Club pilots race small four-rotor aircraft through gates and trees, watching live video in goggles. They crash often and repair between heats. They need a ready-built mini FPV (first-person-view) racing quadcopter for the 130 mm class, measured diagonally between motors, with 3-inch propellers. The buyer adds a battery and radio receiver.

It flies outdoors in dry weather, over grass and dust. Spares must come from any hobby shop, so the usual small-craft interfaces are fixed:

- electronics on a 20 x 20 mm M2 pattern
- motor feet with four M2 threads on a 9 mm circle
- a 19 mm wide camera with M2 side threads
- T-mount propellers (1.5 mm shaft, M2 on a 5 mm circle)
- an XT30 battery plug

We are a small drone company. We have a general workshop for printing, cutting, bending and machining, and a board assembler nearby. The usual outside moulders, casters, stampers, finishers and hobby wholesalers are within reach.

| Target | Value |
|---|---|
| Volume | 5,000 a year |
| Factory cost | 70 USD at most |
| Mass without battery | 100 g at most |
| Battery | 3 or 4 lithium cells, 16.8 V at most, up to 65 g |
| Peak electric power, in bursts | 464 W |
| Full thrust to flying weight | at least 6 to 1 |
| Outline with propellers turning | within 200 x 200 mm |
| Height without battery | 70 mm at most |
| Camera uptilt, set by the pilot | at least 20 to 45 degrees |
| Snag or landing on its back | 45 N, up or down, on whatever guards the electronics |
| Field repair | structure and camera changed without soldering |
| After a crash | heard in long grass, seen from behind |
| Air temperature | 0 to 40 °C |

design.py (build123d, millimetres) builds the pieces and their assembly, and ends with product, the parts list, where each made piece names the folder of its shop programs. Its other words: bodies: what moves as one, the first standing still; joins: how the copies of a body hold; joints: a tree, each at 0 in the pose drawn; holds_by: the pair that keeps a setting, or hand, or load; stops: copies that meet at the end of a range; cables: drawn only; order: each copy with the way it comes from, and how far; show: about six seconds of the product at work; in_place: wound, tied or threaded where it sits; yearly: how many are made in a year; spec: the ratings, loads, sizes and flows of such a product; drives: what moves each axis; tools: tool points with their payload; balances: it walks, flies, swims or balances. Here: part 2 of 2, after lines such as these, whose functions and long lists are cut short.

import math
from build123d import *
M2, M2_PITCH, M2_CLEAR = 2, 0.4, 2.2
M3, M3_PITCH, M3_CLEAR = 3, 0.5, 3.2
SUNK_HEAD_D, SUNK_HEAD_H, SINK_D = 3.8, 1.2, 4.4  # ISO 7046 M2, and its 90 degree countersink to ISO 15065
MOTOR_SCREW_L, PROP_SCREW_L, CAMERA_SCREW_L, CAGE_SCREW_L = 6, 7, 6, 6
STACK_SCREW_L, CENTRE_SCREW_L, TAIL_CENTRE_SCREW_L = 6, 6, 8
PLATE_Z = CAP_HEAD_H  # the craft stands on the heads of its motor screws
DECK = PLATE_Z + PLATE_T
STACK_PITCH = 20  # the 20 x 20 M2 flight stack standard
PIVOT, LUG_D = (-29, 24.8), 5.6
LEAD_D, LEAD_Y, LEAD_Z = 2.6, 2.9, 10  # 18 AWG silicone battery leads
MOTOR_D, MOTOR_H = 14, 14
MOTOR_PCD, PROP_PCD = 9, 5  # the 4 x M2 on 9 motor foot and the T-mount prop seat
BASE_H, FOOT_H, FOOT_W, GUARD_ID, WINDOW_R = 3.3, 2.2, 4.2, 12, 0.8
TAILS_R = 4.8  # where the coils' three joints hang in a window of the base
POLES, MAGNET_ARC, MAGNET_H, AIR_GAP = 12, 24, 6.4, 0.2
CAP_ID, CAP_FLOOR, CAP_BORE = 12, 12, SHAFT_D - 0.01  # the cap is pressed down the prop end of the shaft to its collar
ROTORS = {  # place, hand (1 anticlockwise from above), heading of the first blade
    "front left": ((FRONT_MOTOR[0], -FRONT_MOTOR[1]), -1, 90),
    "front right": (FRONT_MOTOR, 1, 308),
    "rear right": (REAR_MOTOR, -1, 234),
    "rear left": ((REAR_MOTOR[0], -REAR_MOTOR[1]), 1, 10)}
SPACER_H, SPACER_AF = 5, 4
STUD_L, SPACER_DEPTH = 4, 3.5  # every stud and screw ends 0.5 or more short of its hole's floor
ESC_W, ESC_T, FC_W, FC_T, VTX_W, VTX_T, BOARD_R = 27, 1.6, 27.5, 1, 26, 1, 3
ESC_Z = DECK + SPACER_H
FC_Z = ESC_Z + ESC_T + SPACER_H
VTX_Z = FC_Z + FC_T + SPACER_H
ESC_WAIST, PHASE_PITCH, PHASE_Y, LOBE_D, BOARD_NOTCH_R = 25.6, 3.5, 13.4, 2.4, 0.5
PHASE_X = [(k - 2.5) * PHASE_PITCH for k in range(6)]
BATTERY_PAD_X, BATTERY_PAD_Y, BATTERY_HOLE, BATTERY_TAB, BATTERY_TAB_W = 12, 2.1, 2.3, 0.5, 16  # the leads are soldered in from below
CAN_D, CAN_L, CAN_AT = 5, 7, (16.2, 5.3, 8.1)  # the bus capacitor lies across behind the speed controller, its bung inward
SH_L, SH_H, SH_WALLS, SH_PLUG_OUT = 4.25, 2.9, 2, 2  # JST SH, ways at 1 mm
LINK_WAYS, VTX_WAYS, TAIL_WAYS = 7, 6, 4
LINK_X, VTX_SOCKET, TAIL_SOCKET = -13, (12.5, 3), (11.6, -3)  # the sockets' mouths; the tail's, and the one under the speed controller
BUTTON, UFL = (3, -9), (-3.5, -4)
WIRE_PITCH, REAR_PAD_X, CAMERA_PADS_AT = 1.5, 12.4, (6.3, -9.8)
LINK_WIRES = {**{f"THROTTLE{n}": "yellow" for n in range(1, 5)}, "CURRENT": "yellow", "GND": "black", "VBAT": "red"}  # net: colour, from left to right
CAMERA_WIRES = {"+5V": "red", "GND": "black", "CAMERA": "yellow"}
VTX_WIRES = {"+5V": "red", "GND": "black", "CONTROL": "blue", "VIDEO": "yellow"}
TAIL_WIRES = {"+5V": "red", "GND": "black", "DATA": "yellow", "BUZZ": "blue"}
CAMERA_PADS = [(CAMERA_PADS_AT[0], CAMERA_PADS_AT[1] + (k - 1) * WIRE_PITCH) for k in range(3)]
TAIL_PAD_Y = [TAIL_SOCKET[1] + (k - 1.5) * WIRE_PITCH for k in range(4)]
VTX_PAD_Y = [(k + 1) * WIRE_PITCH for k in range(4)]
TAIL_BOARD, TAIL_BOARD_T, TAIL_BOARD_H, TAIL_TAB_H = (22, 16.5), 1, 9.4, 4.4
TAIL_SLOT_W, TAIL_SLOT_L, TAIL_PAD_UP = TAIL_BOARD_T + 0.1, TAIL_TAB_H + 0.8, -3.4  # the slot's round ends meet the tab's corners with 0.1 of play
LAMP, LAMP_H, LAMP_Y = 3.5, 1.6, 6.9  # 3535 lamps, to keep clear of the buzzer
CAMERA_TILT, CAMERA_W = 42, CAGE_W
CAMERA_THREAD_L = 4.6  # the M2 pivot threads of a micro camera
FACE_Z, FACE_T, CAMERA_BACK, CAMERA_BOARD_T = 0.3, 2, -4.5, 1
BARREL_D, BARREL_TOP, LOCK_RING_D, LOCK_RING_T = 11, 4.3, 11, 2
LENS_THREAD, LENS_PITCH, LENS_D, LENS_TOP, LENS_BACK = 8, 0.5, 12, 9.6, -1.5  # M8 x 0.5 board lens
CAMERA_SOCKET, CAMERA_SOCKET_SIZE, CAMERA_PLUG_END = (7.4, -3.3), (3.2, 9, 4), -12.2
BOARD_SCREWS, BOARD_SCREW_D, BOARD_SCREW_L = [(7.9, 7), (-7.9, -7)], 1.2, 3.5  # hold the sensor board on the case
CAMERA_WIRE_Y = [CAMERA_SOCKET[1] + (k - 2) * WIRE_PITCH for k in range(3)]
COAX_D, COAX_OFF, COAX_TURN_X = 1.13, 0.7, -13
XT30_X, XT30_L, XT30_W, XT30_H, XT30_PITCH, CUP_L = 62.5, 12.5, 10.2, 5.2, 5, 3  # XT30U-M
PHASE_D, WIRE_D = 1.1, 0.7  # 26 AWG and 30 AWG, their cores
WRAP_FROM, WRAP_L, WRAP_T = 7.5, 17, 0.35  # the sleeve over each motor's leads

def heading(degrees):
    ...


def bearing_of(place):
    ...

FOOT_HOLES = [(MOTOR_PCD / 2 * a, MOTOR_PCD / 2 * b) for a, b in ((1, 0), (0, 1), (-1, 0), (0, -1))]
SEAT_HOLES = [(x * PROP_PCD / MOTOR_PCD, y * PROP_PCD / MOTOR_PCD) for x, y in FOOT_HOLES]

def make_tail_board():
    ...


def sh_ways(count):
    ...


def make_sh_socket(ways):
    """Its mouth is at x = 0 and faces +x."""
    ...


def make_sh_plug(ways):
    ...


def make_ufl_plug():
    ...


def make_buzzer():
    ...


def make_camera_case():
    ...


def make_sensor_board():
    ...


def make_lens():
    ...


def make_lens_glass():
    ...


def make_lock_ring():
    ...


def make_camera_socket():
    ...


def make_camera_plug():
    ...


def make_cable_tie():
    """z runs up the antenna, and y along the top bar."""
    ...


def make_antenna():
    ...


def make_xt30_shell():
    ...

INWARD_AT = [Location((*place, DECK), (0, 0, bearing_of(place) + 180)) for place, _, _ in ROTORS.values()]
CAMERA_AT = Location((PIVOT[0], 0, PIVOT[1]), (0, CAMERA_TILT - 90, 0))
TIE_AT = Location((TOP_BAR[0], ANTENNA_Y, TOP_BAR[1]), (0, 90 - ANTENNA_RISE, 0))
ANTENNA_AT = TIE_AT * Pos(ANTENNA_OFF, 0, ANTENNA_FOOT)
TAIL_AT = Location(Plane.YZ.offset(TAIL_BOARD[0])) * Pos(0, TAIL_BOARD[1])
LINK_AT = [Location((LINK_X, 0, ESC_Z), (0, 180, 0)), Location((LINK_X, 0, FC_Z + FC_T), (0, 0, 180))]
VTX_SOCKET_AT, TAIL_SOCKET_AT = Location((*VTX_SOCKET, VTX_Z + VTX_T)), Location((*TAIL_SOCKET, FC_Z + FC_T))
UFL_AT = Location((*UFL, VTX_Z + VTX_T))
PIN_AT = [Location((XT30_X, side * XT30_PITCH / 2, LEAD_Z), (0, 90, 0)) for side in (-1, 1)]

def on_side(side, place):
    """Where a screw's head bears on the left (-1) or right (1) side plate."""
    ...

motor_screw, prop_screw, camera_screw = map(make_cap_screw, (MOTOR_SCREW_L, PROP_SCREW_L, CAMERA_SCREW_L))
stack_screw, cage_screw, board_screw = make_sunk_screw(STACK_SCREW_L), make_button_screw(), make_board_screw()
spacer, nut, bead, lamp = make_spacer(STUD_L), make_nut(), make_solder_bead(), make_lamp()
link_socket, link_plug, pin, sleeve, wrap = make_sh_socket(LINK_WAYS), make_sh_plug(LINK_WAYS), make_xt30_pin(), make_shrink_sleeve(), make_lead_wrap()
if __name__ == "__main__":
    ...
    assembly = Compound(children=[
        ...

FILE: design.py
        UFL_AT * make_ufl_plug(),  # Antenna plug-1
        *[at * link_socket for at in LINK_AT],  # Link socket
        *[at * link_plug for at in LINK_AT],  # Link plug
        VTX_SOCKET_AT * make_sh_socket(VTX_WAYS),  # Harness socket-1
        VTX_SOCKET_AT * make_sh_plug(VTX_WAYS),  # Harness plug-1
        TAIL_SOCKET_AT * make_sh_socket(TAIL_WAYS),  # Tail socket-1
        TAIL_SOCKET_AT * make_sh_plug(TAIL_WAYS),  # Tail plug-1
        TAIL_AT * make_tail_board(),  # Tail board-1
        TAIL_AT * Pos(0, 0, TAIL_BOARD_T) * make_buzzer(),  # Buzzer-1
        *[TAIL_AT * Pos(side * LAMP_Y, 0, TAIL_BOARD_T) * lamp for side in (-1, 1)],  # Tail lamp
        CAMERA_AT * make_camera_case(),  # Camera case-1
        CAMERA_AT * make_sensor_board(),  # Camera sensor board-1
        *[CAMERA_AT * Location((x, y, CAMERA_BACK - CAMERA_BOARD_T), (180, 0, 0)) * board_screw for x, y in BOARD_SCREWS],  # Board screw
        CAMERA_AT * make_lens(),  # Lens barrel-1
        CAMERA_AT * make_lens_glass(),  # Lens glass-1
        CAMERA_AT * make_lock_ring(),  # Lens lock ring-1
        CAMERA_AT * make_camera_socket(),  # Camera socket-1
        CAMERA_AT * make_camera_plug(),  # Camera plug-1
        *[on_side(side, PIVOT) * camera_screw for side in (-1, 1)],  # Camera screw
        TIE_AT * make_cable_tie(),  # Cable tie-1
        ANTENNA_AT * make_antenna(),  # Antenna-1
        Location((XT30_X, 0, LEAD_Z)) * make_xt30_shell(),  # Battery plug-1
        *[at * pin for at in PIN_AT],  # Battery plug pin
        *[at * sleeve for at in PIN_AT],  # Shrink sleeve
        *[at * Pos(WRAP_FROM, 0, PHASE_D / 2 + 0.05 + WRAP_T) * wrap for at in INWARD_AT],  # Lead wrap
    ])


# ================================================================ wiring

def lead(d, colour, points, bend=None, first="frame"):
    """A wire that runs straight from point to point and rounds each corner."""
    points, bend = [Vector(p) for p in points], bend or 3.3 * d
    ways = [(b - a).normalized() for a, b in zip(points, points[1:])]
    through = [(points[0], ways[0])]
    for at, before, after in zip(points[1:], ways, ways[1:]):
        reach = bend * math.tan(math.radians(before.get_angle(after)) / 2)
        through += [(at - before * reach, before), (at + after * reach, after)]
    through.append((points[-1], ways[-1]))
    kept = [spot for k, spot in enumerate(through) if k in (0, len(through) - 1) or min((spot[0] - through[k - 1][0]).length, (spot[0] - points[-1]).length) > 0.6]
    return {"d": d, "finish": colour + " plastic",
            "through": [[first if k == 0 else "frame", [round(v, 2) for v in at], [round(v, 3) for v in way]] for k, (at, way) in enumerate(kept)]}


def phase_leads(place):
    """Three leads from a motor along its arm, up and round the nearest post, and out to the controller's edge."""
    sx, sy = math.copysign(1, place[0]), math.copysign(1, place[1])
    motor = Vector(abs(place[0]), abs(place[1]))
    inward, across = -motor.normalized(), heading(bearing_of(tuple(motor)) - 90)
    low, high, pad = DECK + WRAP_T + PHASE_D / 2 + 0.05, ESC_Z + ESC_T + 1.8, ESC_Z + ESC_T + PHASE_D / 2 + 0.05
    leads = []
    for k in range(3):
        lane, x, y = across * (k - 1) * PHASE_D, 14.4 + 1.2 * k, 6.3 - 1.2 * k
        on_arm = lambda s: (*tuple(motor + inward * s + lane)[:2], low)
        turn = (motor.X + lane.X - x) / -inward.X
        points = [(*tuple(motor + heading(225) * (TAILS_R + 0.5) + heading(-45) * (k - 1) * 0.9)[:2], low), on_arm(WRAP_FROM), on_arm(turn - 6), (x, 12, high - 0.8), (x, y, high),
                  (min(PHASE_X[5 - k], 6.9), y, high), (min(PHASE_X[5 - k], 6.9), 10.6, high - 0.3), (PHASE_X[5 - k], PHASE_Y, pad)]
        leads.append(lead(PHASE_D, "black", [(sx * x, sy * y, z) for x, y, z in points]))
    return leads


def battery_lead(side, colour):
    y, low = side * LEAD_Y, ESC_Z - LEAD_D / 2
    return lead(LEAD_D, colour, [(BATTERY_PAD_X, side * BATTERY_PAD_Y, low), (14.5, side * BATTERY_PAD_Y, low), (19, y, LEAD_Z), (36, y, LEAD_Z), (48, side * XT30_PITCH / 2, LEAD_Z),
                                 (XT30_X - CUP_L, side * XT30_PITCH / 2, LEAD_Z)])


def link_wire(y, colour):
    x, low, high = LINK_X - SH_PLUG_OUT, ESC_Z - SH_H / 2, FC_Z + FC_T + SH_H / 2
    return lead(WIRE_D, colour, [(x, y, low), (x - 2.4, y, low), (x - 2.4, y, high), (x, y, high)])


def camera_wire(y, pad, colour):
    plug = lambda back: tuple((CAMERA_AT * Pos(CAMERA_SOCKET[0], y, CAMERA_PLUG_END - back)).position)
    level, lane = plug(1)[2], (y - CAMERA_WIRE_Y[1]) / WIRE_PITCH * 0.8
    loop = [(-11.5, y), (-9.7 - lane * 0.6, 2 + lane), (-4 + lane, 2 + lane), (-4 + lane, CAMERA_PADS_AT[1] + lane), pad]  # slack for the whole tilt
    return lead(WIRE_D, colour, [plug(0), plug(1), *[(*place, level) for place in loop], (*pad, FC_Z + FC_T)], first="camera")


def transmitter_wire(way, y, colour):
    x, start, high, deck = VTX_SOCKET[0] + SH_PLUG_OUT, VTX_SOCKET[1] + way, VTX_Z + VTX_T + SH_H / 2, FC_Z + FC_T
    return lead(WIRE_D, colour, [(x, start, high), (x + 2.6, start, high), (x + 2.6, y, deck + 2.6), (REAR_PAD_X, y, deck + 2.6), (REAR_PAD_X, y, deck)])


def tail_wire(way, y, colour):
    x, start, high, low = TAIL_SOCKET[0] + SH_PLUG_OUT, TAIL_SOCKET[1] + way, FC_Z + FC_T + SH_H / 2, TAIL_BOARD[1] + TAIL_PAD_UP
    return lead(WIRE_D, colour, [(x, start, high), (x + 5, start, high), (x + 5, y, low), (TAIL_BOARD[0], y, low)])


def coax():
    foot = lambda back: tuple((ANTENNA_AT * Pos(COAX_OFF, 0, -back)).position)
    level = VTX_Z + VTX_T + 1.7
    return lead(COAX_D, "black", [(UFL[0] - 3, UFL[1], level), (COAX_TURN_X, UFL[1], level), foot(4), foot(0)])


# ================================================================ product

def copies(name, count, first=1):
    return [f"{name}-{k}" for k in range(first, first + count)]


def thread(male, d, pitch, start, end):
    return {"male": male, "d": d, "pitch": pitch, "from": list(start), "to": list(end)}


def lens_thread(male, start, end):
    return thread(male, LENS_THREAD, LENS_PITCH, (0, 0, start), (0, 0, end))


def bought(name, material, finish, grams, *threads, **more):
    return {"bought": name, "material": material, "finish": finish, "grams": grams, **({"threads": list(threads)} if threads else {}), **more}


def bell_copies(n):
    return [f"Bell cap-{n}", f"Rotor ring-{n}", f"Motor shaft-{n}", f"Thrust washer-{n}", f"Shaft clip-{n}",
            *copies("Magnet", POLES, POLES * (n - 1) + 1), *copies("Bearing inner ring", 2, 2 * n - 1)]


def rotor_copies(n):
    return [*bell_copies(n), ["Prop CW-1", "Prop CCW-1", "Prop CW-2", "Prop CCW-2"][n - 1], *copies("Prop screw", 2, 2 * n - 1)]


def motor_copies(n):
    return [f"Motor base-{n}", f"Stator core-{n}", f"Stator windings-{n}", *copies("Bearing outer ring", 2, 2 * n - 1), *bell_copies(n)]


def tapped(places, start, end):
    return [thread(False, M2, M2_PITCH, (x, y, start), (x, y, end)) for x, y in places]


def standoff(stud):
    return bought(f"male-female nylon hexagon standoff M2 x {SPACER_H} + {stud}", "PA6", "black plastic", 0.08,
                  *tapped([(0, 0)], 0, SPACER_DEPTH), thread(True, M2, M2_PITCH, (0, 0, SPACER_H), (0, 0, SPACER_H + stud)))


def sh_pair(name, ways):
    return {f"{name} socket": bought(f"JST SH socket SM0{ways}B-SRSS-TB, {ways} ways, 1 A", "PA6", "#efe6d0 plastic", round(0.02 * ways, 2)),
            f"{name} plug": bought(f"JST SH plug SHR-0{ways}V-S, {ways} ways, 1 A", "PA6", "#f4f1e8 plastic", round(0.013 * ways, 2))}


def put(names, way=None, travel=12):
    return {"put": [names] if isinstance(names, str) else list(names), **({"from": list(way), "travel": travel} if way else {})}


ABOVE, BELOW, LEFT, RIGHT, AHEAD, BEHIND = (0, 0, 1), (0, 0, -1), (0, -1, 0), (0, 1, 0), (-1, 0, 0), (1, 0, 0)
VIEW = tuple(CAMERA_AT.z_axis.direction)
CARBON_SHEET = "3K woven carbon and epoxy sheet"
CARBON = {"material": "phenolic laminate", "finish": "#1b1b1d plastic"}
ANODISED = {"material": "aluminium 6061-T6", "finish": "black anodised"}
BOARD = {"material": "FR4", "finish": "black plastic"}
CAMERA = "micro FPV camera 19 x 19, 1/3 inch CMOS, 2.1 mm lens, 5 V 0.1 A"
CAMERA_PIECES = ["Camera case-1", "Camera sensor board-1", "Lens barrel-1", "Lens glass-1", "Lens lock ring-1", "Camera socket-1", *copies("Board screw", 2)]
MOTOR = "brushless outrunner motor 1106, 4500 KV, 16.8 V 9.7 A, balanced, with leads"
XT30 = "XT30U-M battery plug, 30 A peak"
VOLTS, KV, PEAK_AMPS, STEADY_AMPS, IDLE_AMPS = 16.8, 4500, 9.7, 6.5, 0.5
# With these props a motor hovers the craft and its battery at 11,300 rpm. Standing still it gives 1.7 N at 23,900 rpm on its steady current,
# and 2.6 N at 29,600 rpm on its peak current; it reaches its top speed when the props unload, at about 33 m/s.
TOP_RPM = 38500
MOTOR_WATTS = 116  # for a minute
TORQUE_PER_AMP = 60 / (2 * math.pi * KV)  # N m
TILT_RANGE = [14 - CAMERA_TILT, 51.5 - CAMERA_TILT]

product = {
    "name": "130 mm FPV racing quadcopter",
    "yearly": 5000,
    "pieces": {
        "Bottom plate": {"folder": "bottom_plate", **CARBON},
        "Side plate": {"folder": "side_plate", **CARBON},
        "Nose block": {"folder": "nose_block", **ANODISED},
        "Tail block": {"folder": "tail_block", "material": "PA6", "finish": "black plastic"},
        "Top bar": {"folder": "top_bar", **ANODISED},
        "Speed controller": {"folder": "speed_controller", **BOARD},
        "Flight controller": {"folder": "flight_controller", **BOARD},
        "Video transmitter": {"folder": "video_transmitter", **BOARD},
        "Tail board": {"folder": "tail_board", **BOARD},
        "Motor base": bought(MOTOR, "aluminium", "black anodised", 1.0, *tapped(FOOT_HOLES, 0, BASE_H)),
        "Bell cap": bought(MOTOR, "aluminium", "black anodised", 0.49, *tapped(SEAT_HOLES, MOTOR_H, CAP_FLOOR)),
        "Rotor ring": bought(MOTOR, "steel", "black paint", 1.04),
        "Motor shaft": bought(MOTOR, "stainless steel", "stainless steel", 0.26),
        "Stator core": bought(MOTOR, "electrical steel", "#3f7a48 paint", 1.8),
        "Stator windings": bought(MOTOR, "copper", "copper", 1.0),
        "Magnet": bought(MOTOR, "neodymium", "nickel", 0.11),
        "Bearing outer ring": bought(MOTOR, "bearing steel", "steel", 0.09),
        "Bearing inner ring": bought(MOTOR, "bearing steel", "steel", 0.04),
        "Thrust washer": bought(MOTOR, "brass", "brass", 0.01),
        "Shaft clip": bought(MOTOR, "spring steel", "steel", 0.01, flexible=True),
        **{name: bought(f"three-blade T-mount propeller 3 x 3 inch, {hand}, balanced", "PC", "#8a45d6 plastic", 1.3)  # clear, tinted purple
           for name, hand in (("Prop CW", "clockwise"), ("Prop CCW", "anticlockwise"))},
        # Screws in metal are set with medium thread locker; prop screws stay dry, for it crazes polycarbonate
        "Motor screw": {"bought": f"ISO4762 M2x{MOTOR_SCREW_L}", "finish": "blackened steel"},
        "Prop screw": bought(f"socket cap screw M2 x {PROP_SCREW_L} for T-mount props", "steel", "blackened steel", 0.3, thread(True, M2, M2_PITCH, (0, 0, 0), (0, 0, -PROP_SCREW_L))),
        "Camera screw": {"bought": f"ISO4762 M2x{CAMERA_SCREW_L}", "finish": "blackened steel"},
        "Cage screw": {"bought": f"ISO7380 M3x{CAGE_SCREW_L}", "finish": "blackened steel"},
        "Stack screw": bought(f"countersunk cross-recess screw M2 x {STACK_SCREW_L}, ISO 7046", "steel", "nickel", 0.16, thread(True, M2, M2_PITCH, (0, 0, -SUNK_HEAD_H), (0, 0, -STACK_SCREW_L))),
        "Centre screw": bought(f"countersunk cross-recess screw M2 x {CENTRE_SCREW_L}, ISO 7046", "steel", "blackened steel", 0.16, thread(True, M2, M2_PITCH, (0, 0, -SUNK_HEAD_H), (0, 0, -CENTRE_SCREW_L))),
        # The tail screws stop short of the lead channels. They bear in shear and are set to 0.15 N m, half of what strips their thread
        "Tail screw": bought(f"thread-forming button socket screw M3 x {CAGE_SCREW_L}", "steel", "blackened steel", 0.45, thread(True, M3, -M3_PITCH, (0, 0, 0), (0, 0, -CAGE_SCREW_L))),
        "Tail centre screw": bought(f"thread-forming countersunk cross-recess screw M2 x {TAIL_CENTRE_SCREW_L}", "steel", "blackened steel", 0.2,
                                    thread(True, M2, -M2_PITCH, (0, 0, -SUNK_HEAD_H), (0, 0, -TAIL_CENTRE_SCREW_L))),
        "Spacer": standoff(STUD_L),
        "Stack nut": bought("nylon hexagon nut M2", "PA6", "black plastic", 0.02, thread(False, M2, M2_PITCH, (0, 0, 0), (0, 0, 1.6))),
        "Solder bead": bought("solder Sn96.5Ag3Cu0.5, on a motor lead's terminal pad", "tin", "chrome", 0.02),
        "USB socket": bought("micro USB type B socket", "stainless steel", "stainless steel", 0.2),
        "Channel button": bought("side-push tact switch 4.6 x 2.4, 12 V 50 mA", "PA6", "#d9d5c8 plastic", 0.04),
        "Antenna socket": bought("U.FL coaxial socket, 50 ohm", "brass", "brass", 0.02),
        "Antenna plug": bought("U.FL coaxial plug, 50 ohm", "brass", "brass", 0.04),
        **sh_pair("Link", LINK_WAYS), **sh_pair("Harness", VTX_WAYS), **sh_pair("Tail", TAIL_WAYS),
        "Bus capacitor": bought(f"radial polymer aluminium capacitor 100 uF 25 V, {CAN_D} x {CAN_L}", "aluminium", "#2a2a2e paint", 0.3),
        "Buzzer": bought("active magnetic buzzer 9 x 5.5, 5 V 30 mA", "PBT", "black plastic", 0.6),
        "Tail lamp": bought("addressable RGB LED SK6812MINI, 5 V 0.2 W", "PA6", "white plastic", 0.04),
        "Camera case": bought(CAMERA, "ABS", "#f0d820 plastic", 1.3, *[thread(False, M2, M2_PITCH, (0, s * CAMERA_W / 2, 0), (0, s * (CAMERA_W / 2 - CAMERA_THREAD_L), 0)) for s in (-1, 1)],
                              *[thread(False, BOARD_SCREW_D, 0.25, (x, y, CAMERA_BACK), (x, y, CAMERA_BACK + BOARD_SCREW_L)) for x, y in BOARD_SCREWS],
                              lens_thread(False, FACE_Z - FACE_T, BARREL_TOP)),
        "Board screw": bought(CAMERA, "steel", "nickel", 0.04, thread(True, BOARD_SCREW_D, 0.25, (0, 0, 0), (0, 0, -BOARD_SCREW_L))),
        "Camera sensor board": bought(CAMERA, "FR4", "black plastic", 1.4),
        "Lens barrel": bought(CAMERA, "aluminium", "black plastic", 1.1, lens_thread(True, LENS_BACK, BARREL_TOP + LOCK_RING_T)),
        "Lens glass": bought(CAMERA, "glass", "#14141c plastic", 0.6),
        "Lens lock ring": bought(CAMERA, "aluminium", "aluminium", 0.2, lens_thread(False, BARREL_TOP, BARREL_TOP + LOCK_RING_T)),
        "Camera socket": bought(CAMERA, "PA6", "#efe6d0 plastic", 0.1),
        "Camera plug": bought("wire-to-board plug, 1.25 mm pitch, 1 A", "PA6", "#f4f1e8 plastic", 0.1),
        "Cable tie": bought("cable tie 2 x 100, nylon", "PA6", "black plastic", 0.1, flexible=True),
        "Antenna": bought("5.8 GHz sleeve dipole antenna in shrink tube, 50 ohm", "brass and polyolefin", "#202022 plastic", 0.9),
        "Battery plug": bought(XT30, "PA6", "#f5b82e plastic", 0.4),
        "Battery plug pin": bought(XT30, "brass", "brass", 0.3),
        "Shrink sleeve": bought("heat-shrink tube 4 mm", "polyolefin", "black plastic", 0.05),
        "Lead wrap": bought("heat-shrink tube 3 mm", "polyolefin", "black plastic", 0.06),
    },
    "bodies": {"frame": [], **{f"{name} rotor": rotor_copies(n) for n, name in enumerate(ROTORS, 1)},
               "camera": [*CAMERA_PIECES, "Camera plug-1", *copies("Camera screw", 2)]},
    "joins": [
        *[[bead, "Speed controller-1", "solder"] for bead in copies("Solder bead", 12)],
        *[[part, "Speed controller-1", "solder"] for part in ("Link socket-1", "Bus capacitor-1")],
        *[[part, "Flight controller-1", "solder"] for part in ("Link socket-2", "Tail socket-1", "USB socket-1")],
        *[[part, "Video transmitter-1", "solder"] for part in ("Harness socket-1", "Channel button-1", "Antenna socket-1")],
        *[[part, "Tail board-1", "solder"] for part in ("Buzzer-1", "Tail lamp-1", "Tail lamp-2")],
        *[[f"{name} plug-{k}", f"{name} socket-{k}", "press"] for name, k in (("Link", 1), ("Link", 2), ("Harness", 1), ("Tail", 1))],
        ["Antenna plug-1", "Antenna socket-1", "press"],  # its spring shell snaps into a groove of the socket
        ["Camera plug-1", "Camera socket-1", "press"], ["Camera socket-1", "Camera sensor board-1", "solder"], ["Lens glass-1", "Lens barrel-1", "glue"],
        ["Cable tie-1", "Top bar-1", "tie"],
        ["Antenna-1", "Cable tie-1", "crimp"],  # its tube is shrunk onto the tie's tail by heat
        *[[f"Shrink sleeve-{k}", f"Battery plug pin-{k}", "crimp"] for k in (1, 2)]],  # shrunk over the soldered cups by heat
    "joints": [
        *[{"name": name, "type": "hinge", "on": "frame", "moves": f"{name} rotor", "at": [*place, DECK + MOTOR_H], "axis": [0, 0, hand]} for name, (place, hand, _) in ROTORS.items()],
        {"name": "camera tilt", "type": "hinge", "on": "frame", "moves": "camera", "at": [PIVOT[0], 0, PIVOT[1]], "axis": [0, 1, 0], "range": TILT_RANGE,
         "holds_by": ["Camera screw-1", "Side plate-1"]}],
    # The camera has no built stops: its plug meets the tie under the top bar one way, and the harness the other, at 14 and 52 degrees of uptilt.
    "stops": [{"joint": "camera tilt", "at": at, "between": ["Camera plug-1", stop]} for at, stop in zip(TILT_RANGE, ("Cable tie-1", "Link plug-2"))],
    "drives": [{"joint": name, "by": [f"Stator core-{n}", f"Rotor ring-{n}"], "rated": round(TORQUE_PER_AMP * (STEADY_AMPS - IDLE_AMPS), 4),
                "peak": round(TORQUE_PER_AMP * (PEAK_AMPS - IDLE_AMPS), 4), "speed": TOP_RPM * 6, "brake": False} for n, name in enumerate(ROTORS, 1)],
    "tools": [{"on": "Bottom plate-1", "at": [0, 0, PLATE_Z], "payload_kg": 0.065}],  # the owner's battery, strapped underneath
    "balances": True,
    # Rails
    #   VBAT 11.1 to 16.8 V: the owner's battery, XT30 plug, two 18 AWG leads, the speed controller's shunts and planes.
    #     The bridges chop it down to the 9 to 11 V that a motor takes at 9.7 A, so that four motors draw 21 to 28 A from a full pack.
    #     The flight controller reads the shunts, and takes throttle off to keep within the plug's 30 A peak and 15 A mean.
    #     A 100 uF polymer capacitor damps the leads, so that plugging in and a 30 A chop stay under 18.5 V; a 17 V suppressor takes what braking adds.
    #     There is no switch, fuse or stop button: the motors stay dead until the radio arms them, and stop when it disarms them
    #     or its signal is lost. Pulling the plug cuts everything.
    #     The flight controller measures the battery and sounds the buzzer when it runs low.
    #   7 V 10 mA: a regulator on the speed controller, for the gate drivers alone.
    #   5 V 3 A: the flight controller's step-down converter, fed with VBAT through the seven-way link; dead on USB alone.
    #   4.5 V 0.25 A: from the 5 V rail or from USB, each through a diode, for the flight controller's own chips and the receiver.
    #   3.3 V: a regulator on each stack board.
    # Loads
    #   Four motors, 9.7 A peak: one three-phase MOSFET bridge each on the speed controller, three 26 AWG leads each.
    #     No brake or encoder: the controller brakes electrically, commutes by the idle phase's voltage, and shuts a blocked motor off.
    #   Throttle and current: four DShot lines and the shunts' amplifier at 50 mV/A, in the seven-way link. The gyro and accelerometer are on the flight controller.
    #   Camera 5 V 0.1 A: three wires (5 V, ground, video) to the flight controller's overlay chip.
    #   Video transmitter 5 V 0.6 A: four wires (5 V, ground, control, video); coax to the antenna.
    #   Buzzer and lamps 5 V 0.1 A: four wires (5 V, ground, lamp data, switched buzzer return) to a plug on the flight controller.
    #   The owner's radio receiver goes on four free pads of the flight controller (4.5 V, ground, two serial lines).
    "cables": [
        battery_lead(1, "red"), battery_lead(-1, "black"),
        *[wire for place, _, _ in ROTORS.values() for wire in phase_leads(place)],
        *[link_wire(y, colour) for y, colour in zip(sh_ways(LINK_WAYS), LINK_WIRES.values())],
        *[camera_wire(y, pad, colour) for y, pad, colour in zip(CAMERA_WIRE_Y, CAMERA_PADS, CAMERA_WIRES.values())],
        *[transmitter_wire(way, y, colour) for way, y, colour in zip(sh_ways(VTX_WAYS)[1:], VTX_PAD_Y, VTX_WIRES.values())],
        *[tail_wire(way, y, colour) for way, y, colour in zip(sh_ways(TAIL_WAYS), TAIL_PAD_Y, TAIL_WIRES.values())],
        coax()],
    "order": [
        {"group": "speed controller", "steps": [put("Speed controller-1"), put(["Link socket-1", "Bus capacitor-1"], BELOW, 7), put("Link plug-1", AHEAD, 6)]},
        {"group": "flight controller", "steps": [put("Flight controller-1"), put(["Link socket-2", "Tail socket-1", "USB socket-1"], ABOVE, 5)]},
        {"group": "transmitter", "steps": [put("Video transmitter-1"), put(["Harness socket-1", "Channel button-1", "Antenna socket-1"], ABOVE, 5)]},
        {"group": "tail board", "steps": [put("Tail board-1"), put(["Buzzer-1", "Tail lamp-1", "Tail lamp-2"], BEHIND, 8)]},  # its plug's wires are soldered on here
        {"group": "camera", "steps": [put(CAMERA_PIECES), put("Camera plug-1", [-v for v in VIEW], 6)]},
        {"group": "battery plug", "steps": [put(["Battery plug-1", *copies("Battery plug pin", 2)]), put(copies("Shrink sleeve", 2), AHEAD, 6)]},
        {"group": "cage", "steps": [
            put("Side plate-2"), put(["Nose block-1", "Top bar-1"], LEFT, 6), put(copies("Cage screw", 2, 3), RIGHT, 8),
            put("@camera", LEFT, 6), put("Camera screw-2", RIGHT, 8), put("@tail board", LEFT, 22),
            put("Side plate-1", LEFT, 6), put(copies("Cage screw", 2), LEFT, 8), put("Camera screw-1", LEFT, 8)]},
        put("Bottom plate-1"),
        *[put(motor_copies(n), ABOVE, 6) for n in range(1, 5)], put(copies("Motor screw", 16), BELOW, 8),
        *[put(f"Lead wrap-{n}", at.x_axis.direction, 10) for n, at in enumerate(INWARD_AT, 1)],  # slid over the leads from their free ends
        put("Tail block-1", ABOVE, 6), put("Tail centre screw-1", BELOW, 10),  # first, so that the battery leads are pressed into its channels
        put(copies("Stack screw", 4), BELOW, 9), put(copies("Spacer", 4), ABOVE, 7),
        put("@speed controller", ABOVE, 10), put("@battery plug", BEHIND, 10),  # the two go in as one, their leads already soldered
        put(copies("Solder bead", 12), ABOVE, 5),  # melted on over the motor leads
        put(copies("Spacer", 4, 5), ABOVE, 7), put("@flight controller", ABOVE, 8), put("Link plug-2", AHEAD, 6),
        put(copies("Spacer", 4, 9), ABOVE, 7), put("@transmitter", ABOVE, 8), put(copies("Stack nut", 4), ABOVE, 6),
        put("Harness plug-1", BEHIND, 6), put("Antenna plug-1", ABOVE, 4),
        put("@cage", ABOVE, 30),  # held just above its slots while the camera's plug goes in
        put("Centre screw-1", BELOW, 8), put("Tail screw-1", LEFT, 8), put("Tail screw-2", RIGHT, 8), put("Tail plug-1", BEHIND, 4),
        {"put": ["Cable tie-1"], "in_place": "tied"}, put("Antenna-1", TIE_AT.z_axis.direction, 12),
        put([*copies("Prop CW", 2), *copies("Prop CCW", 2)], ABOVE, 8), put(copies("Prop screw", 8), ABOVE, 9)],
    "show": [
        {"move": {"camera tilt": TILT_RANGE[0] + 2}, "seconds": 1},
        {"move": {"camera tilt": 0}, "seconds": 0.8},
        {"move": {name: 360 for name in ROTORS}, "seconds": 1.2},
        {"move": {name: 2520 for name in ROTORS}, "seconds": 2, "steady": True},
        {"move": {name: 4320 if "rear" in name else 3600 for name in ROTORS}, "seconds": 1.2, "steady": True}],
    "spec": {
        "grams": 87, "volts": VOLTS, "watts": 4 * MOTOR_WATTS,
        "mates": [["Bottom plate-1", f"holes {STACK_PITCH}"], ["Motor base-1", f"PCD {MOTOR_PCD}"]],
        "loads": [{"on": f"Bell cap-{n}", "newtons": 2.8, "way": [0, 0, 1]} for n in range(1, 5)]},  # full thrust, with a margin
}
